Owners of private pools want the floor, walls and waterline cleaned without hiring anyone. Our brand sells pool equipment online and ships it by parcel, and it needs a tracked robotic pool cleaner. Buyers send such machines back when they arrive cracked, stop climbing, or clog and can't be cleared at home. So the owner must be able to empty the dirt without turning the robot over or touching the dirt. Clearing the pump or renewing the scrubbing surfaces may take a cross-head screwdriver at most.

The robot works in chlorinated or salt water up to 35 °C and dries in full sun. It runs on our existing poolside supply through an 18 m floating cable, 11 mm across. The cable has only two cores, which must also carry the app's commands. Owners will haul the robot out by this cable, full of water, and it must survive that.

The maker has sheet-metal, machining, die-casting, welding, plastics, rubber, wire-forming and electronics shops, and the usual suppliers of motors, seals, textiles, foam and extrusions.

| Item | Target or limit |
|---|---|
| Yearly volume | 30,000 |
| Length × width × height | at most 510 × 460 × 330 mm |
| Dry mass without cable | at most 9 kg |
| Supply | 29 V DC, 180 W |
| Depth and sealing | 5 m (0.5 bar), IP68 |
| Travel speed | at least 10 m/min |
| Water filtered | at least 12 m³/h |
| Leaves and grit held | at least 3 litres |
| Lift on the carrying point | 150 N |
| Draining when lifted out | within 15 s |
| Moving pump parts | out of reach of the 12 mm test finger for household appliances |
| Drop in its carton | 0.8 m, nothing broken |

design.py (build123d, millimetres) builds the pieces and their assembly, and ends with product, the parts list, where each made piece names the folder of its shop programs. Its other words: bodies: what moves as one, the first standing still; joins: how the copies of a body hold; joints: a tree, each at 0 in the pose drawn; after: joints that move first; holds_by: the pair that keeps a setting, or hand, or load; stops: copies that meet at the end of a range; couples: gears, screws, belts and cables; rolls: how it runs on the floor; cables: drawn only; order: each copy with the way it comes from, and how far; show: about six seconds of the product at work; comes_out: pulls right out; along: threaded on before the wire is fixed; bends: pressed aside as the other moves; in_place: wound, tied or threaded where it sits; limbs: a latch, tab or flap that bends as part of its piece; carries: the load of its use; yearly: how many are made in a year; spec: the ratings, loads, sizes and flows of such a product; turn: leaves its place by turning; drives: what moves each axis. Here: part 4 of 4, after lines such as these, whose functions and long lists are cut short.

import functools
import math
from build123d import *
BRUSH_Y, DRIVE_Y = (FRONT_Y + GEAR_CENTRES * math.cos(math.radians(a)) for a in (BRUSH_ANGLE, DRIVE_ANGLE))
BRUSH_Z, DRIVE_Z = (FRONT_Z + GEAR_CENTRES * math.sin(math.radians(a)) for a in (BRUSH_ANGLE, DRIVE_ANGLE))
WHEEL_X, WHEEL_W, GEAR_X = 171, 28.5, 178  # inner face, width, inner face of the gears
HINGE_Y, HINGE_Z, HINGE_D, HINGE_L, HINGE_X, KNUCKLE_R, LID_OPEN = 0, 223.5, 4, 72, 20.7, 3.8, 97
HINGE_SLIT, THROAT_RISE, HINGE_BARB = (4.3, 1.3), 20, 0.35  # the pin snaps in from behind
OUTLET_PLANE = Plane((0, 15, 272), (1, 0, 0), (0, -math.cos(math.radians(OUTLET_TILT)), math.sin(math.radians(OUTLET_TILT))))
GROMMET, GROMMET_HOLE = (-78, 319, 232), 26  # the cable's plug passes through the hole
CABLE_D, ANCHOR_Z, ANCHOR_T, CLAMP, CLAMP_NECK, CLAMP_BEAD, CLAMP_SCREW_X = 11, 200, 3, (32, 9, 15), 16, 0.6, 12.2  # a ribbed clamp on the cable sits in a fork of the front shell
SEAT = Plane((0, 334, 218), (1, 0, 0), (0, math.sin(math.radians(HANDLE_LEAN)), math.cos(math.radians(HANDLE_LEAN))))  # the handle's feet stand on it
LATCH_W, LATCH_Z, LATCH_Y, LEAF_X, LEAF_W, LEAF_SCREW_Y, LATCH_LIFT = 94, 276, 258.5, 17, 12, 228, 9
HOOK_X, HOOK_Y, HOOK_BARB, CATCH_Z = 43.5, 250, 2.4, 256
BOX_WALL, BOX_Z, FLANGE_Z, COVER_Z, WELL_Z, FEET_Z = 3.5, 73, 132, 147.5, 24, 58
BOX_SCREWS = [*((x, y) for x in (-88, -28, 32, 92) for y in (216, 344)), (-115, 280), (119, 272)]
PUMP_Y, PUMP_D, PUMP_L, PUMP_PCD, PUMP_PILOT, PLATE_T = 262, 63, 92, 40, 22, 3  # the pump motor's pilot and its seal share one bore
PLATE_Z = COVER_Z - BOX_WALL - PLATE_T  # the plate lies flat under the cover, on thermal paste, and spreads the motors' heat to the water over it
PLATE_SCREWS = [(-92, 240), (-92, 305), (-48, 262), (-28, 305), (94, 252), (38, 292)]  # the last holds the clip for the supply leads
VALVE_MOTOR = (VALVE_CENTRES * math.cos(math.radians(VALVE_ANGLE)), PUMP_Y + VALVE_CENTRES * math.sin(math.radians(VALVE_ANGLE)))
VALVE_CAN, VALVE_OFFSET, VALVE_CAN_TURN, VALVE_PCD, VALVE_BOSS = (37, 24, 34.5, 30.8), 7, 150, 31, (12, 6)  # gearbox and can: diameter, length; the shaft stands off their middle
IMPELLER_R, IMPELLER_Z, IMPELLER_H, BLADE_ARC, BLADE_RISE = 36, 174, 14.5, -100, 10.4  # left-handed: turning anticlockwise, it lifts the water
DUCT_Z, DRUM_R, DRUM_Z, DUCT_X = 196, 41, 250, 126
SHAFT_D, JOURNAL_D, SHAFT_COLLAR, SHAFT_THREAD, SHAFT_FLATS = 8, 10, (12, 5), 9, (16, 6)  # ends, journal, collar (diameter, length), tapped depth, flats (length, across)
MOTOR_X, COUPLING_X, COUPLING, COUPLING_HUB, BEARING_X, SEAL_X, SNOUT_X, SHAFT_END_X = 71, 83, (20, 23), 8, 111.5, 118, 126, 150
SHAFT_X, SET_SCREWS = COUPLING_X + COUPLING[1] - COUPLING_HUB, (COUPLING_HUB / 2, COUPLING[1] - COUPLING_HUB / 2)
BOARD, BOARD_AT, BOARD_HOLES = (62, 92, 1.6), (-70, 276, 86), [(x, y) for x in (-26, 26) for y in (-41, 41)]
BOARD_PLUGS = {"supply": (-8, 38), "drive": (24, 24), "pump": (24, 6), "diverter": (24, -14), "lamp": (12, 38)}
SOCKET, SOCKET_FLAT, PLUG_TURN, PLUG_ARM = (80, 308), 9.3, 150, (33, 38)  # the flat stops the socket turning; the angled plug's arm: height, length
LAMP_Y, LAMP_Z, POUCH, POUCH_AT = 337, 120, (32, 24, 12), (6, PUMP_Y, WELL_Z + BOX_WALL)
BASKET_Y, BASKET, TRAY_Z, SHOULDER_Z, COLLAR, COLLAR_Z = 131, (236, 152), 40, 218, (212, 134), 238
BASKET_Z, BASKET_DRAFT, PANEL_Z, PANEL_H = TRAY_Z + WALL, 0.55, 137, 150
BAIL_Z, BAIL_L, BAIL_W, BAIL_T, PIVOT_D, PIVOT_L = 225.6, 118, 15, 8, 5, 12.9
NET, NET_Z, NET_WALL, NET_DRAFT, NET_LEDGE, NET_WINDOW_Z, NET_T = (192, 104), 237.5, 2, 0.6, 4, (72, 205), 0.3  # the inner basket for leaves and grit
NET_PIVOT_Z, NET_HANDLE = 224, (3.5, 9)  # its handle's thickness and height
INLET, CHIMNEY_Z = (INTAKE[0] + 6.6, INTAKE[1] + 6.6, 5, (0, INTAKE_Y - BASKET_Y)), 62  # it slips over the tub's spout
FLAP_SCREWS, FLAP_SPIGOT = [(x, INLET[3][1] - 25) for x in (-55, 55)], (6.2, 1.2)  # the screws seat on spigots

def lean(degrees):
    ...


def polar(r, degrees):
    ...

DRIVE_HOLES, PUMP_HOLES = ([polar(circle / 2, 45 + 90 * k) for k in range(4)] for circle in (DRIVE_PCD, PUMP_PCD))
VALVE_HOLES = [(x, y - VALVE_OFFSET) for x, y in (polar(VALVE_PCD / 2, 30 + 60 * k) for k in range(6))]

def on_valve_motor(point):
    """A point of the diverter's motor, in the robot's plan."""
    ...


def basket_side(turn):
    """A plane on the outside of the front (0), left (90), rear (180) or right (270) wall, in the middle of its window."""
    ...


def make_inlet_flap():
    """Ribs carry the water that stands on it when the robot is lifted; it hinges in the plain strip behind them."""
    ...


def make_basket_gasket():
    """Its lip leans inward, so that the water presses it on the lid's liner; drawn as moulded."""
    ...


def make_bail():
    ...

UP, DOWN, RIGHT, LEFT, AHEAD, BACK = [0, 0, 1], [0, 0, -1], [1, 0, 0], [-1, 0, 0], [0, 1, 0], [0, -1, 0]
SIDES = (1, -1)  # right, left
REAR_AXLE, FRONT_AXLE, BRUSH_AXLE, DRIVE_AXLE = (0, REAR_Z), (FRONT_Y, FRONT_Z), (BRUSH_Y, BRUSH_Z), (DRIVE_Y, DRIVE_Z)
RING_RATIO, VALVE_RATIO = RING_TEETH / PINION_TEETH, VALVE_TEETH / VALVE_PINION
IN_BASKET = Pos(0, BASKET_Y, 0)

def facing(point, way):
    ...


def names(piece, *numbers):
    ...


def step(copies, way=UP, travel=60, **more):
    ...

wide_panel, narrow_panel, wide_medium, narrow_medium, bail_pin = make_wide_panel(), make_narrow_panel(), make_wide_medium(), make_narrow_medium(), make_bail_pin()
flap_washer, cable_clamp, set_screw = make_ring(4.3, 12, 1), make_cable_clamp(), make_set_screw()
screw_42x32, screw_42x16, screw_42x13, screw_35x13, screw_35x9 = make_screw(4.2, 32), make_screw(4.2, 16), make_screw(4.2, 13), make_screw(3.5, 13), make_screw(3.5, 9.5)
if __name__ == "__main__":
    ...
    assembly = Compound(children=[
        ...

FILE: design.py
        IN_BASKET * Pos(0, 0, CHIMNEY_Z) * make_inlet_flap(),  # Inlet flap-1
        *[IN_BASKET * Pos(*p, CHIMNEY_Z + FLAP_SPIGOT[1]) * flap_washer for p in FLAP_SCREWS],  # Flap washer
        *[IN_BASKET * Pos(*p, CHIMNEY_Z + FLAP_SPIGOT[1] + 1) * screw_35x9 for p in FLAP_SCREWS],  # Flap screw
        IN_BASKET * Pos(0, 0, COLLAR_Z) * make_basket_gasket(),  # Basket gasket-1
        *[IN_BASKET * basket_side(turn).location * wide_panel for turn in (0, 180)],  # Wide panel
        *[IN_BASKET * basket_side(turn).location * wide_medium for turn in (0, 180)],  # Wide medium
        *[IN_BASKET * basket_side(turn).location * narrow_panel for turn in (90, 270)],  # Narrow panel
        *[IN_BASKET * basket_side(turn).location * narrow_medium for turn in (90, 270)],  # Narrow medium
        IN_BASKET * Pos(0, 0, BAIL_Z) * make_bail(),  # Bail-1
        *[IN_BASKET * facing((0, s * y, z), (0, s, 0)) * bail_pin for y, z in ((COLLAR[1] / 2 + BAIL_T - 3.3, BAIL_Z), (NET[1] / 2, NET_PIVOT_Z)) for s in SIDES],  # Bail pin
    ])


def made(name, material, finish):
    return {name: {"folder": name.lower().replace(" ", "_"), "material": material, "finish": finish}}


def tapped(d, pitch, a, b, male=False):
    return {"male": male, "d": d, "pitch": pitch, "from": list(a), "to": list(b)}


def screws(size, *pieces):
    return {piece: {"bought": size, "material": "stainless steel 316", "finish": "stainless steel"} for piece in pieces}


def lead(d, colour, *points):
    return {"d": d, "finish": f"{colour} rubber", "through": [["frame", list(p), list(way)] for p, way in points]}


def board_plug(name, dx=0, dy=0):
    return BOARD_AT[0] + BOARD_PLUGS[name][0] + dx, BOARD_AT[1] + BOARD_PLUGS[name][1] + dy, BOARD_AT[2] + BOARD[2]


GLOSS, WHITE, SLATE, LIGHT, BLACK, NATURAL = "#08080a plastic", "#f1f1f3 plastic", "#33383f plastic", "#c3c5c4 plastic", "#17181a plastic", "#ecebe4 plastic"
POM, NYLON, FILLED = "acetal (POM)", "PA6-GF30", "PP-GF30"
DRIVE_MOTOR = "planetary gear motor 36 mm, 24 V, 110 rpm, 1.5 N m"
# The pump's and the diverter's motor come with a longer shaft of 316 stainless steel for salt water, ground and polished for the seal and made to order
PUMP_MOTOR = "brushed DC motor 63 mm, 24 V, 80 W, 2800 rpm, 0.27 N m, thermal cut-out 110 C, stainless shaft"
DIVERTER_MOTOR = "gear motor 37 mm, 24 V, 100 rpm, 0.35 N m, encoder, long stainless shaft"
PRESSURE_SEAL = "twin-lip pressure type for 5 bar, FKM, stainless spring, greased"
CONNECTOR = "2-pole sealed connector M20, IP68, 10 A"
POLES = (("red", 1), ("black", -1))
PLUG_END = (*(c + d for c, d in zip(SOCKET, polar(PLUG_ARM[1] - 10, PLUG_TURN))), COVER_Z + PLUG_ARM[0])
LID_UP = {"latch": LATCH_LIFT, "lid": LID_OPEN}

product = {
    "name": "Tracked robotic pool cleaner",
    "yearly": 30000,
    "pieces": {
        **made("Tub", "ASA", SLATE), **made("Rear shell", "ASA", GLOSS), **made("Front shell", "ASA", WHITE), **made("Hood", "ASA", WHITE),
        **made("Handle", "ASA", GLOSS), **made("Handle liner", "ASA", GLOSS), **made("Right grille", "ASA", BLACK), **made("Left grille", "ASA", BLACK),
        **made("Bezel", "ASA", GLOSS), **made("Lens", "PC", "clear"),
        **made("Lid", "ASA", GLOSS), **made("Lid liner", "ASA", GLOSS), **made("Rear grille", "ASA", "#4c545c plastic"), **made("Latch", POM, "#4c545c plastic"),
        **made("Hinge pin", "stainless steel 316", "stainless steel"), **made("Float", "foam", "#3a3a3a plastic"),
        **made("Drain flap", "rubber EPDM", "black rubber"), **made("Side flap", "rubber EPDM", "black rubber"), **made("Side bracket", "PP", SLATE), **made("Intake frame", "PP", SLATE),
        **made("Ballast", "stainless steel 316", "stainless steel"),
        **made("Basket spring", "stainless steel 304", "stainless steel"),  # its lowest coil is wound 0.5 smaller and springs over the peg
        **made("Track", "TPU", LIGHT), **made("Front wheel", POM, SLATE), **made("Rear wheel", POM, SLATE), **made("Wheel bushing", "HDPE", NATURAL), **made("Wheel disc", "HDPE", SLATE),
        **made("Side cover", "ASA", "#262830 plastic"), **made("Drive pinion", POM, NATURAL), **made("Brush gear", POM, NATURAL),
        **made("Rear tube", "PVC", LIGHT), **made("Front tube", "PVC", LIGHT),
        **made("Rear brush", "TPE", "#bdbdbb plastic"), **made("Front brush", "TPE", "#bdbdbb plastic"),  # wrapped round their tubes
        **made("Climbing ring", "foam", "#f6efea plastic"),
        **made("Rear adapter", POM, SLATE), **made("Front adapter", POM, SLATE), **made("Rear sleeve", "HDPE", "#4c545c plastic"), **made("Brush bushing", "HDPE", NATURAL), **made("Brush holder", POM, SLATE),
        **made("Motor box", FILLED, BLACK), **made("Box cover", FILLED, BLACK), **made("Motor mount", NYLON, BLACK), **made("Motor plate", "aluminium 5052-H32", "aluminium"),
        **made("Pinion bushing", "HDPE", NATURAL), **made("Cable clamp", POM, BLACK),
        "Drive shaft": {"folder": "drive_shaft", "material": "stainless steel 316", "finish": "stainless steel", "threads": [tapped(4, 0.7, (0, 0, SHAFT_END_X - SHAFT_X), (0, 0, SHAFT_END_X - SHAFT_X - SHAFT_THREAD))]},
        **made("Impeller", NYLON, "#e8dcae plastic"), **made("Diverter", POM, BLACK), **made("Diverter pinion", POM, NATURAL),
        **made("Outlet duct", "PP", BLACK), **made("Duct floor", "PP", BLACK), **made("Board", "FR4", "green"),
        **made("Basket", "ABS", WHITE), **made("Basket floor", "ABS", WHITE), **made("Bail", "ABS", WHITE), **made("Bail pin", POM, WHITE), **made("Net basket", "PP", WHITE), **made("Net handle", "PP", WHITE),
        **made("Inlet flap", "silicone", "#d8d8d8 plastic"), **made("Basket gasket", "TPE", BLACK), **made("Wide panel", "ABS", BLACK), **made("Narrow panel", "ABS", BLACK),
        "Net": {"bought": "woven PP filter net, 0.3 mm mesh, sleeve 178 x 98 x 141", "material": "PP", "finish": "clear", "grams": 7},
        "Wide medium": {"bought": "pleated polyester filter medium 200 x 146 x 8", "material": "polyester felt", "finish": "#f3f1e6 plastic", "grams": 23},
        "Narrow medium": {"bought": "pleated polyester filter medium 122 x 146 x 8", "material": "polyester felt", "finish": "#f3f1e6 plastic", "grams": 14},
        "Drive motor": {"bought": DRIVE_MOTOR, "material": "zinc steel", "finish": "grey zinc steel", "grams": 215},
        "Drive gearbox": {"bought": DRIVE_MOTOR, "material": "steel and zinc", "finish": "steel", "grams": 181.7, "threads": [tapped(3, 0.5, (*p, 0), (*p, -7)) for p in DRIVE_HOLES]},
        "Drive output": {"bought": DRIVE_MOTOR, "material": "steel C45", "finish": "steel", "grams": 11},
        "Pump motor": {"bought": PUMP_MOTOR, "material": "steel", "finish": "black paint", "grams": 1100, "threads": [tapped(4, 0.7, (*p, 0), (*p, -8)) for p in PUMP_HOLES]},
        "Pump shaft": {"bought": PUMP_MOTOR, "material": "stainless steel 316", "finish": "stainless steel", "grams": 18,
                       "threads": [tapped(3, 0.5, (0, 0, IMPELLER_Z - PLATE_Z + 11.8), (0, 0, IMPELLER_Z - PLATE_Z + 2))]},
        "Diverter motor": {"bought": DIVERTER_MOTOR, "material": "steel", "finish": "zinc steel", "grams": 170, "threads": [tapped(3, 0.5, (*p, 0), (*p, -3.6)) for p in VALVE_HOLES]},
        "Diverter output": {"bought": DIVERTER_MOTOR, "material": "stainless steel 316", "finish": "stainless steel", "grams": 10},
        "Coupling": {"bought": "Oldham coupling 20 x 23, bores 8 and 8, steel hubs, bronze disc, 7 N m", "material": "steel", "finish": "steel", "grams": 42,
                     "threads": [tapped(4, 0.7, (0, COUPLING[0] / 2, z), (0, SHAFT_D / 2, z)) for z in SET_SCREWS]},
        "Bearing inner ring": {"bought": "BEARING 6900"}, "Bearing outer ring": {"bought": "BEARING 6900"},
        "Diverter bearing inner ring": {"bought": "BEARING 696"}, "Diverter bearing outer ring": {"bought": "BEARING 696"},
        "Shaft seal": {"bought": f"rotary shaft seal 8 x 22 x 7, {PRESSURE_SEAL}", "material": "rubber FKM", "finish": "black rubber", "grams": 5.5},
        "Drive seal": {"bought": f"rotary shaft seal 10 x 24 x 7, {PRESSURE_SEAL}", "material": "rubber FKM", "finish": "black rubber", "grams": 6},
        "Diverter seal": {"bought": f"rotary shaft seal 6 x 16 x 7, {PRESSURE_SEAL}", "material": "rubber FKM", "finish": "black rubber", "grams": 3},
        "Lead clip": {"bought": "nylon P-clip for 5 mm", "material": "PA6", "finish": NATURAL, "grams": 0.5},
        "Grommet": {"bought": "slit EPDM cable grommet, 11 mm cable, 26 mm hole, 2.5 mm wall", "material": "rubber EPDM", "finish": "black rubber", "grams": 4.5},
        "Box O-ring": {"bought": "O-ring 200 x 3, NBR 70", "material": "rubber NBR", "finish": "black rubber", "grams": 6},
        "Power socket": {"bought": f"{CONNECTOR}, panel socket with face seal and flat", "material": "PA6", "finish": BLACK, "grams": 12, "threads": [tapped(20, 1.5, (0, 0, 0), (0, 0, -14), True), tapped(20, 1.5, (0, 0, 16), (0, 0, 3), True)]},
        "Socket nut": {"bought": "lock nut M20 x 1.5, 27 across flats, nylon", "material": "PA6", "finish": BLACK, "grams": 2, "threads": [tapped(20, 1.5, (0, 0, 0), (0, 0, 5))]},
        "Cable plug": {"bought": f"{CONNECTOR}, angled cable plug with O-ring, nut and gland", "material": "PA6", "finish": NATURAL, "grams": 22, "threads": [tapped(20, 1.5, (0, 0, 5), (0, 0, 16))]},
        "Indicator lamp": {"bought": "LED indicator lamp M8, IP68, blue, 24 V 10 mA", "material": "PC", "finish": "#35c8e8 plastic", "grams": 4, "threads": [tapped(8, 1, (0, 0, 0), (0, 0, -16), True)]},

        "Lamp washer": {"bought": "sealing washer 8 x 11 x 1, NBR", "material": "rubber NBR", "finish": "black rubber", "grams": 0.1},
        "Lamp nut": {"bought": "panel nut M8 x 1", "material": "brass", "finish": "nickel", "grams": 1, "threads": [tapped(8, 1, (0, 0, 0), (0, 0, 4))]},
        "Desiccant": {"bought": "silica gel pouch 5 g", "material": "felt", "finish": "#c9a36b plastic", "grams": 6},
        **screws("TAPPING 4.2x16", "Ballast screw", "Hood screw", "Handle screw", "Front wheel screw", "Rear wheel screw"), **screws("TAPPING 4.2x32", "Liner screw"),
        **screws("TAPPING 4.2x13", "Shell screw", "Unit screw", "Plate screw", "Duct screw", "Leg screw"),
        **screws("TAPPING 3.5x13", "Intake screw", "Holder screw", "Gear screw", "Cover screw", "Mount screw", "Diverter screw", "Clamp screw"),
        **screws("TAPPING 3.5x9.5", "Bracket screw", "Latch screw", "Board screw", "Flap screw"),
        # The machine screws and the set screws have a locking patch
        **screws("ISO7045 M3x8", "Drive motor screw", "Impeller screw"), **screws("ISO7045 M3x6", "Diverter motor screw"), **screws("ISO7045 M4x8", "Pump motor screw"),
        **screws("ISO7045 M4x10", "Pinion screw"), **screws("ISO4026 M4x5", "Set screw"), **screws("ISO7089 M4", "Diverter washer"),
        "Flap washer": {"bought": "large washer ISO 7093, 4.3 x 12 x 1", "material": "stainless steel 316", "finish": "stainless steel", "grams": 0.8},
    },
    "bodies": {
        "frame": ["Tub-1"],
        "right wheel": ["Front wheel-1"],
        "left wheel": ["Front wheel-2"],
        "rear brush": ["Rear tube-1", "Rear brush-1", *(c for piece in ("Climbing ring", "Rear adapter", "Rear wheel", "Rear wheel screw") for c in names(piece, 1, 2))],
        "front brush": ["Front tube-1", "Front brush-1", *names("Front adapter", 1, 2), "Brush gear-1", "Gear screw-1"],
        "drive pinion": ["Drive shaft-1", "Drive output-1", "Coupling-1", *names("Set screw", 1, 2), "Bearing inner ring-1", "Drive pinion-1", "Pinion screw-1"],
        "impeller": ["Pump shaft-1", "Impeller-1", "Impeller screw-1"],
        "diverter": ["Diverter-1", "Diverter washer-1", "Diverter screw-1"],
        "diverter pinion": ["Diverter output-1", "Diverter pinion-1", "Diverter bearing inner ring-1"],
        "lid": ["Lid-1", "Lid liner-1", "Rear grille-1", "Latch-1", *names("Liner screw", 1, 2, 3, 4), *names("Float", 1, 2), *names("Latch screw", 1, 2)],
        "basket": ["Basket-1", "Basket floor-1", "Basket gasket-1", *(c for piece in ("Wide panel", "Wide medium", "Narrow panel", "Narrow medium", "Bail pin") for c in names(piece, 1, 2))],
        "bail": ["Bail-1"],
        "net": ["Net basket-1", "Net-1", "Inlet flap-1", *names("Flap washer", 1, 2), *names("Flap screw", 1, 2)],
        "net handle": ["Net handle-1", *names("Bail pin", 3, 4)],
    },
    "joins": [
        ["Drain flap-1", "Tub-1", "snap"], ["Grommet-1", "Hood-1", "snap"], ["Hinge pin-1", "Rear shell-1", "snap"],
        ["Handle liner-1", "Handle-1", "weld"],  # solvent-welded along a plain seam
        ["Right grille-1", "Front shell-1", "snap"], ["Left grille-1", "Front shell-1", "snap"], ["Bezel-1", "Front shell-1", "snap"], ["Lens-1", "Bezel-1", "glue"],
        ["Rear brush-1", "Rear tube-1", "press"], ["Front brush-1", "Front tube-1", "press"], ["Desiccant-1", "Motor box-1", "press"],
        ["Bearing outer ring-1", "Motor box-1", "press"], ["Bearing inner ring-1", "Drive shaft-1", "press"], ["Drive seal-1", "Motor box-1", "press"], ["Pinion bushing-1", "Tub-1", "press"],
        ["Diverter bearing outer ring-1", "Box cover-1", "press"], *([half, "Front shell-1", "snap"] for half in names("Cable clamp", 1, 2)),
        ["Diverter bearing inner ring-1", "Diverter output-1", "glue"],  # a sliding fit; medium-strength retaining compound keeps the ring from creeping
        ["Shaft seal-1", "Box cover-1", "press"], ["Diverter seal-1", "Box cover-1", "press"], ["Diverter pinion-1", "Diverter output-1", "press"],
        ["Basket floor-1", "Basket-1", "snap"], ["Basket gasket-1", "Basket-1", "press"], ["Net-1", "Net basket-1", "weld"], ["Bail pin-3", "Net handle-1", "snap"], ["Bail pin-4", "Net handle-1", "snap"],
        *([f"{a}-{n}", b if "-" in b else f"{b}-{n}", how] for n in (1, 2) for a, b, how in (
            ("Side cover", "Tub-1", "snap"), ("Rear sleeve", "Tub-1", "snap"), ("Basket spring", "Tub-1", "press"), ("Side flap", "Tub-1", "press"), ("Float", "Lid liner-1", "press"),
            ("Climbing ring", "Rear brush-1", "press"), ("Rear adapter", "Rear tube-1", "press"), ("Front adapter", "Front tube-1", "press"), ("Brush bushing", "Brush holder", "press"),
            ("Wide panel", "Basket-1", "snap"), ("Narrow panel", "Basket-1", "snap"), ("Bail pin", "Basket-1", "snap"),
            ("Wide medium", "Wide panel", "glue"), ("Narrow medium", "Narrow panel", "glue"))),
    ],
    "joints": [
        *({"name": name, "type": "hinge", "on": "frame", "moves": name, "at": [x, *axle], "axis": LEFT} for name, x, axle in (
            ("right wheel", WHEEL_X + 12, FRONT_AXLE), ("left wheel", -WHEEL_X - 12, FRONT_AXLE), ("rear brush", 0, REAR_AXLE), ("front brush", 0, BRUSH_AXLE), ("drive pinion", BEARING_X, DRIVE_AXLE))),
        {"name": "impeller", "type": "hinge", "on": "frame", "moves": "impeller", "at": [0, PUMP_Y, PLATE_Z], "axis": UP},
        {"name": "diverter", "type": "hinge", "on": "frame", "moves": "diverter", "at": [0, PUMP_Y, DRUM_Z], "axis": UP, "range": [-90, 90]},
        {"name": "diverter pinion", "type": "hinge", "on": "frame", "moves": "diverter pinion", "at": [*VALVE_MOTOR, PLATE_Z], "axis": UP},
        {"name": "lid", "type": "hinge", "on": "frame", "moves": "lid", "at": [0, HINGE_Y, HINGE_Z], "axis": RIGHT, "range": [0, LID_OPEN], "after": {"latch": LATCH_LIFT}, "holds_by": ["Latch-1", "Hood-1"]},
        # In use the two springs hold the basket up against the shut lid; a hand lifts it out
        {"name": "basket", "type": "slide", "on": "frame", "moves": "basket", "at": [0, BASKET_Y, TRAY_Z], "axis": UP, "range": [0, 215], "comes_out": True, "holds_by": "hand", "after": LID_UP},
        {"name": "bail", "type": "hinge", "on": "basket", "moves": "bail", "at": [0, BASKET_Y, BAIL_Z], "axis": AHEAD, "range": [0, 180], "holds_by": "hand", "after": LID_UP},
        {"name": "net", "type": "slide", "on": "basket", "moves": "net", "at": [0, BASKET_Y, BASKET_Z], "axis": UP, "range": [0, 205], "comes_out": True, "holds_by": "hand", "after": LID_UP},
        {"name": "net handle", "type": "hinge", "on": "net", "moves": "net handle", "at": [0, BASKET_Y, NET_PIVOT_Z], "axis": BACK, "range": [0, 180], "holds_by": "hand", "after": LID_UP},
    ],
    "limbs": [{"name": "latch", "of": "Latch-1", "box": [[-LATCH_W / 2 - 1, HOOK_Y - 3, CATCH_Z - 8], [LATCH_W / 2 + 1, LATCH_Y + 32, 290]], "at": [0, HOOK_Y - 3, LATCH_Z + 1], "axis": RIGHT, "range": [0, LATCH_LIFT]}],
    "bends": [["Basket gasket-1", "Lid liner-1"]],
    "stops": [{"joint": "lid", "at": LID_OPEN, "between": ["Lid-1", "Rear shell-1"]},
              *({"joint": joint, "at": at, "between": pair} for joint, pair in (("bail", ["Bail-1", "Basket-1"]), ("net handle", ["Net handle-1", "Net basket-1"])) for at in (0, 180))],
    "couples": [
        {"follows": "drive pinion", "drive": "right wheel", "ratio": RING_RATIO, "between": ["Drive pinion-1", "Front wheel-1"]},
        {"follows": "front brush", "drive": "right wheel", "ratio": RING_RATIO, "between": ["Brush gear-1", "Front wheel-1"]},
        {"follows": "rear brush", "drive": "right wheel", "between": ["Rear wheel-1", "Front wheel-1"], "belt": "Track-1"},
        {"follows": "left wheel", "drive": "rear brush", "between": ["Front wheel-2", "Rear wheel-2"], "belt": "Track-2"},
        {"follows": "diverter pinion", "drive": "diverter", "ratio": -VALVE_RATIO, "between": ["Diverter pinion-1", "Diverter-1"]},
    ],
    "drives": [
        {"joint": "right wheel", "by": ["Drive gearbox-1", "Drive output-1"], "rated": 5.4, "peak": 10, "speed": 165},
        {"joint": "impeller", "by": ["Pump motor-1", "Pump shaft-1"], "rated": 0.27, "peak": 0.45, "speed": 16800},
        {"joint": "diverter", "by": ["Diverter motor-1", "Diverter output-1"], "rated": 1.2, "peak": 2, "speed": 120},
    ],
    "rolls": {"along": AHEAD, "wheels": [["rear brush", "Climbing ring-1", "Climbing ring-2"]], "driven_by": "rear brush"},  # the tracks bear and drive too, under the front wheels
    # Supply: 29 V DC, 6 A from the poolside unit, through the floating cable, the plug and a 10 A fuse; its switch is the only stop.
    # The same two cores carry the app's commands: the supply keys them as dips of 3 V, the controller reads these through divider R11 and R12, and the robot answers by keying the pump's current.
    # Pump motor, 4.5 A (3.7 A from the supply), cut off at 7.5 A by the controller's comparator: low-side MOSFET with shunt, current amplifier U6 and freewheel diode, red and black lead to J3.
    # It peaks only as it starts, at low duty and with the other motors off.
    # Drive motor, 1 A, limited to 2 A: H-bridge U3 with a shunt that tells the controller of a jam, lead to J2.
    # Diverter motor, 0.3 A, limited to 0.5 A: H-bridge U4, and its encoder on 3.3 V, six-core lead to J4.
    # Indicator lamp, 10 mA: transistor Q2 and a dropping resistor, lead to J5. 3.3 V, 15 mA, from the board's regulator: controller, gyro and tilt sensor, encoder.
    # The leads from the cover are long enough to be plugged in while it is held clear of the box.
    "cables": [
        lead(CABLE_D, "#0a6fd6", (PLUG_END, (*polar(1, PLUG_TURN), 0)), ((20, 332, 176), (-1, -0.05, -0.25)), ((-43, 322, 161), (-1, -0.12, 0)), ((*GROMMET[:2], ANCHOR_Z - 4), UP), ((*GROMMET[:2], GROMMET[2] - 4), UP),
             ((-58, 346, 256), (0.6, 0.8, 0)), ((-45, 420, 205), (0, 0.55, -0.8)), ((-70, 452, 70), (-0.2, 0.1, -1)), ((-135, 470, CABLE_D / 2), (-1, 0.15, 0))),
        *(lead(2.2, colour, ((SOCKET[0], SOCKET[1] - 2.5 * k, COVER_Z - 14), DOWN), ((68, 305 - 2 * k, 123), LEFT), ((42, PLATE_SCREWS[-1][1] + 10 - 1.15 * k, PLATE_Z - 3.6), LEFT), ((32, PLATE_SCREWS[-1][1] + 10 - 1.15 * k, PLATE_Z - 3.6), LEFT),
               ((-25, 302 - 1.2 * k, 129), LEFT), ((-58 + 1.2 * k, 262, 128), BACK), ((-76, 240 - 1.2 * k, 126), LEFT), ((-94 - 1.2 * k, 270, 124), AHEAD), ((-86 - 1.5 * k, 304, 121), (0.4, 1, -0.3)), (board_plug("supply", -2 * k), DOWN)) for colour, k in POLES),
        *(lead(1.6, colour, ((MOTOR_X - 100.5, DRIVE_Y + 11.9 * k, DRIVE_Z), LEFT), ((-37, 311 + 8 * k, 108), (0, -0.3 - 0.2 * k, 1)), (board_plug("drive", 0, 2 * k), DOWN)) for colour, k in POLES),
        *(lead(2.2, colour, ((0, PUMP_Y + 0.33 * PUMP_D * k, PLATE_Z - PUMP_L - 2.3), LEFT), ((-28, PUMP_Y + 2 * k, PLATE_Z - PUMP_L - 2.3), LEFT),
               ((-35.5, PUMP_Y + 2 * k, PLATE_Z - PUMP_L + 7), UP), ((-35.5, PUMP_Y + 2 * k, 96), UP), ((-41, PUMP_Y + 11 + 2 * k, 108 - 2 * k), (-0.4, 1, 0)), (board_plug("pump", 0, 2 * k), DOWN)) for colour, k in POLES),
        lead(3, "grey", ((*on_valve_motor((0, -VALVE_OFFSET - 14)), 80.5), (0.3, 1, 0)), ((55, 283, 93), (-0.4, 0.4, 0.8)), ((32, 294, 116), (-1, 0.3, 0.3)), ((0, 298, 119), LEFT), ((-39, 280, 120), (-0.4, -1, 0)), (board_plug("diverter"), DOWN)),
        *(lead(1.2, colour, ((k, LAMP_Y - 15, LAMP_Z), BACK), ((-35, 313 - k, 122), LEFT), (board_plug("lamp", k), DOWN)) for colour, k in POLES),
    ],
    "order": [
        {"put": ["Tub-1"]}, step("Drain flap-1", DOWN), step("Intake frame-1", DOWN, 20), step(names("Intake screw", 1, 2, 3, 4), DOWN, 20),
        step("Ballast-1", UP, 180), step(names("Ballast screw", 1, 2), UP, 180), step(names("Basket spring", 1, 2), UP, 180),
        {"group": "motor unit", "steps": [
            {"put": ["Motor box-1"]},
            {"group": "drive", "steps": [{"put": ["Motor mount-1"]}, step(["Drive gearbox-1", "Drive motor-1", "Drive output-1"], LEFT, 30), step(names("Drive motor screw", 1, 2, 3, 4), RIGHT, 30),
                                         step("Coupling-1", RIGHT, 30), step("Set screw-1")]},
            step("@drive", UP, 70), step(names("Mount screw", 1, 2)),
            # The bearing goes on the loose shaft and is then pressed home by its outer ring, before the coupling is tightened, so that no force reaches the gearbox
            {"group": "shaft", "steps": [{"put": ["Drive shaft-1"]}, step(["Bearing inner ring-1", "Bearing outer ring-1"], RIGHT)]},
            step("@shaft", RIGHT), step("Set screw-2"), step("Drive seal-1", RIGHT),
            step("Lamp washer-1", AHEAD, 30), step("Indicator lamp-1", AHEAD, 30), {"put": ["Lamp nut-1"], "path": [[0, -14, 0], [0, 0, 30]]},
            step("Board-1"), step(names("Board screw", 1, 2, 3, 4)), step("Desiccant-1", UP, 120), step("Box O-ring-1", UP, 20),
            {"group": "cover", "steps": [
                {"put": ["Box cover-1"]}, step("Power socket-1", UP, 30), step("Socket nut-1", DOWN, 30),
                {"group": "pump", "steps": [{"put": ["Motor plate-1"]}, step(["Pump motor-1", "Pump shaft-1"], DOWN, 70), step(names("Pump motor screw", 1, 2, 3, 4), UP, 70),
                                            step(["Diverter motor-1", "Diverter output-1"], DOWN, 150), step(names("Diverter motor screw", 1, 2, 3), UP, 70)]},
                step("@pump", DOWN, 70), step("Lead clip-1", DOWN, 120), step(names("Plate screw", *range(1, len(PLATE_SCREWS) + 1)), DOWN, 120),
                step(["Diverter bearing inner ring-1", "Diverter bearing outer ring-1"]), step(["Shaft seal-1", "Diverter seal-1"])]},
            step("@cover", UP, 120), step(names("Cover screw", *range(1, len(BOX_SCREWS) + 1))), step("Diverter pinion-1", UP, 40), step("Cable plug-1")]},
        step("@motor unit", UP, 210), step(names("Unit screw", 1, 2, 3, 4), DOWN, 70), step("Pinion bushing-1", RIGHT), step("Drive pinion-1", RIGHT, 70), step("Pinion screw-1", RIGHT, 70),
        step("Rear shell-1", UP, 150), step(names("Shell screw", 1, 2, 3, 4), DOWN, 190),
        {"group": "nose", "steps": [
            {"put": ["Front shell-1"]}, step("Bezel-1", AHEAD, 40), step("Lens-1", AHEAD, 20),
            {"group": "handle", "steps": [{"put": ["Handle-1"]}, step("Handle liner-1", list(-SEAT.z_dir), 90)]},
            step("@handle", list(SEAT.z_dir), 60), step(names("Handle screw", 1, 2, 3, 4), list(-SEAT.z_dir), 180)]},
        {"put": ["@nose"], "path": [[0, 14, 5], [0, 0, 200]]}, step(names("Shell screw", 5, 6, 7, 8), DOWN, 220),
        # Clamp, impeller, duct and hood go in from above, and so the owner reaches the impeller with six screws
        {"group": "clamp", "steps": [{"put": ["Cable clamp-1"]}, step("Cable clamp-2", BACK, 30), step("Clamp screw-1", AHEAD, 30), step("Clamp screw-2", BACK, 30)]},
        {"put": ["@clamp"], "path": [[0, -25, 0], [8, 0, 0], [0, 0, 110]]}, step("Impeller-1", UP, 130), step("Impeller screw-1", UP, 130),
        {"group": "duct", "steps": [{"put": ["Outlet duct-1"]}, step("Duct floor-1", DOWN, 20), step(names("Duct screw", 1, 2, 3, 4), DOWN),
                                    step("Diverter-1", DOWN, 100), step("Diverter washer-1", UP, 30), step("Diverter screw-1", UP, 40)]},
        step("@duct", UP, 140), step(names("Leg screw", 1, 2, 3, 4), UP, 140),
        {"group": "hood", "steps": [{"put": ["Hood-1"]}, step("Grommet-1")]},
        {"put": ["@hood"], "path": [[0, -2.6, 0], [0, 0, 2], [0, -20, 19], [0, -7, 17], [0, 0, 70]]}, step(names("Hood screw", 1, 2)),
        step("Right grille-1", RIGHT, 70), step("Left grille-1", LEFT, 70),
        *(s for n, way in ((1, RIGHT), (2, LEFT)) for s in (step(f"Side flap-{n}", way), step(f"Side bracket-{n}", way), step(names("Bracket screw", 2 * n - 1, 2 * n), way))),
        {"group": "front roller", "steps": [
            {"put": ["Front tube-1"]}, {"put": ["Front brush-1"], "in_place": "wound"},
            *(step(f"{piece}-{n}", way) for n, way in ((1, RIGHT), (2, LEFT)) for piece in ("Front adapter", "Brush bushing", "Brush holder"))]},
        step("@front roller", DOWN, 80), step(names("Holder screw", 1, 2), RIGHT), step(names("Holder screw", 3, 4), LEFT), step("Brush gear-1", RIGHT), step("Gear screw-1", RIGHT),
        {"group": "rear roller", "steps": [
            {"put": ["Rear tube-1"]}, {"put": ["Rear brush-1"], "in_place": "wound"},
            *(step(f"{piece}-{n}", way, 70) for n, way in ((1, RIGHT), (2, LEFT)) for piece in ("Climbing ring", "Rear adapter", "Rear sleeve"))]},
        step("@rear roller", BACK, 90),
        *(s for n, way in ((1, RIGHT), (2, LEFT)) for s in (
            *(step(f"{piece}-{n}", way) for piece in ("Rear wheel", "Rear wheel screw", "Wheel bushing", "Front wheel", "Wheel disc", "Front wheel screw")),
            {"put": [f"Track-{n}"], "in_place": "wound"}, step(f"Side cover-{n}", way, 70))),  # the endless track is stretched over its wheels
        {"group": "basket", "steps": [
            {"put": ["Basket-1"]},
            *(s for size, n, turn in (("Narrow", 1, 90), ("Narrow", 2, 270), ("Wide", 1, 0), ("Wide", 2, 180)) for s in (
                {"group": f"{size} filter {n}", "steps": [{"put": [f"{size} panel-{n}"]}, step(f"{size} medium-{n}", list(-basket_side(turn).z_dir), 20)]},
                {"put": [f"@{size} filter {n}"], "path": [list(basket_side(turn).z_dir * -(5 if size == "Wide" else 15)), list(basket_side(turn).y_dir * -180)]})),
            step("Basket floor-1", DOWN, 30), step("Bail-1", UP, 40), step("Bail pin-1", AHEAD, 30), step("Bail pin-2", BACK, 30), step("Basket gasket-1", UP, 20),
            {"group": "net", "steps": [
                {"put": ["Net basket-1"]}, step("Inlet flap-1", UP, 190), step(names("Flap washer", 1, 2), UP, 190), step(names("Flap screw", 1, 2), UP, 190),
                step("Net-1", UP, 180), step("Net handle-1", UP, 30), step("Bail pin-3", AHEAD, 30), step("Bail pin-4", BACK, 30)]},
            step("@net", UP, 210)]},
        step("@basket", UP, 270),
        {"group": "lid", "steps": [
            {"put": ["Lid-1"]}, {"put": ["Rear grille-1"], "path": [list(OUTLET_PLANE.z_dir * -30), [0, 0, -80]]}, step("Latch-1", DOWN, 90), step(names("Latch screw", 1, 2), DOWN, 90),
            {"group": "liner", "steps": [{"put": ["Lid liner-1"]}, step(names("Float", 1, 2)), step("Hinge pin-1", RIGHT, 170)]},
            step("@liner", DOWN, 100), step(names("Liner screw", 1, 2, 3, 4), DOWN)]},
        {"put": ["@lid"], "turn": {"at": [0, HINGE_Y, HINGE_Z], "axis": RIGHT, "angle": 4}, "path": [[0, -5, 5 * lean(THROAT_RISE)], [0, 0, 100]]},
    ],
    "show": [
        {"move": {"right wheel": 200, "impeller": 1440}, "light": True, "seconds": 1.6, "steady": True},
        {"move": {"diverter": 90, "impeller": 2160}, "seconds": 0.8, "steady": True},
        {"move": {"right wheel": 0, "diverter": 0, "impeller": 3600}, "seconds": 1.4, "steady": True},
        {"move": {"latch": LATCH_LIFT}, "seconds": 0.3},
        {"move": {"lid": LID_OPEN}, "seconds": 0.9},
        {"move": {"bail": 90}, "seconds": 0.5},
        {"move": {"basket": 130}, "seconds": 0.9},
    ],
    "carries": [{"on": ["Handle-1"], "newtons": 150, "way": UP}],
    "spec": {"size": [415, 454, 293], "grams": 7500, "volts": 29, "watts": 180, "ip": 68, "loads": [{"in": "Motor box-1", "bar": 0.5}]},  # 5 m of water press from outside
}
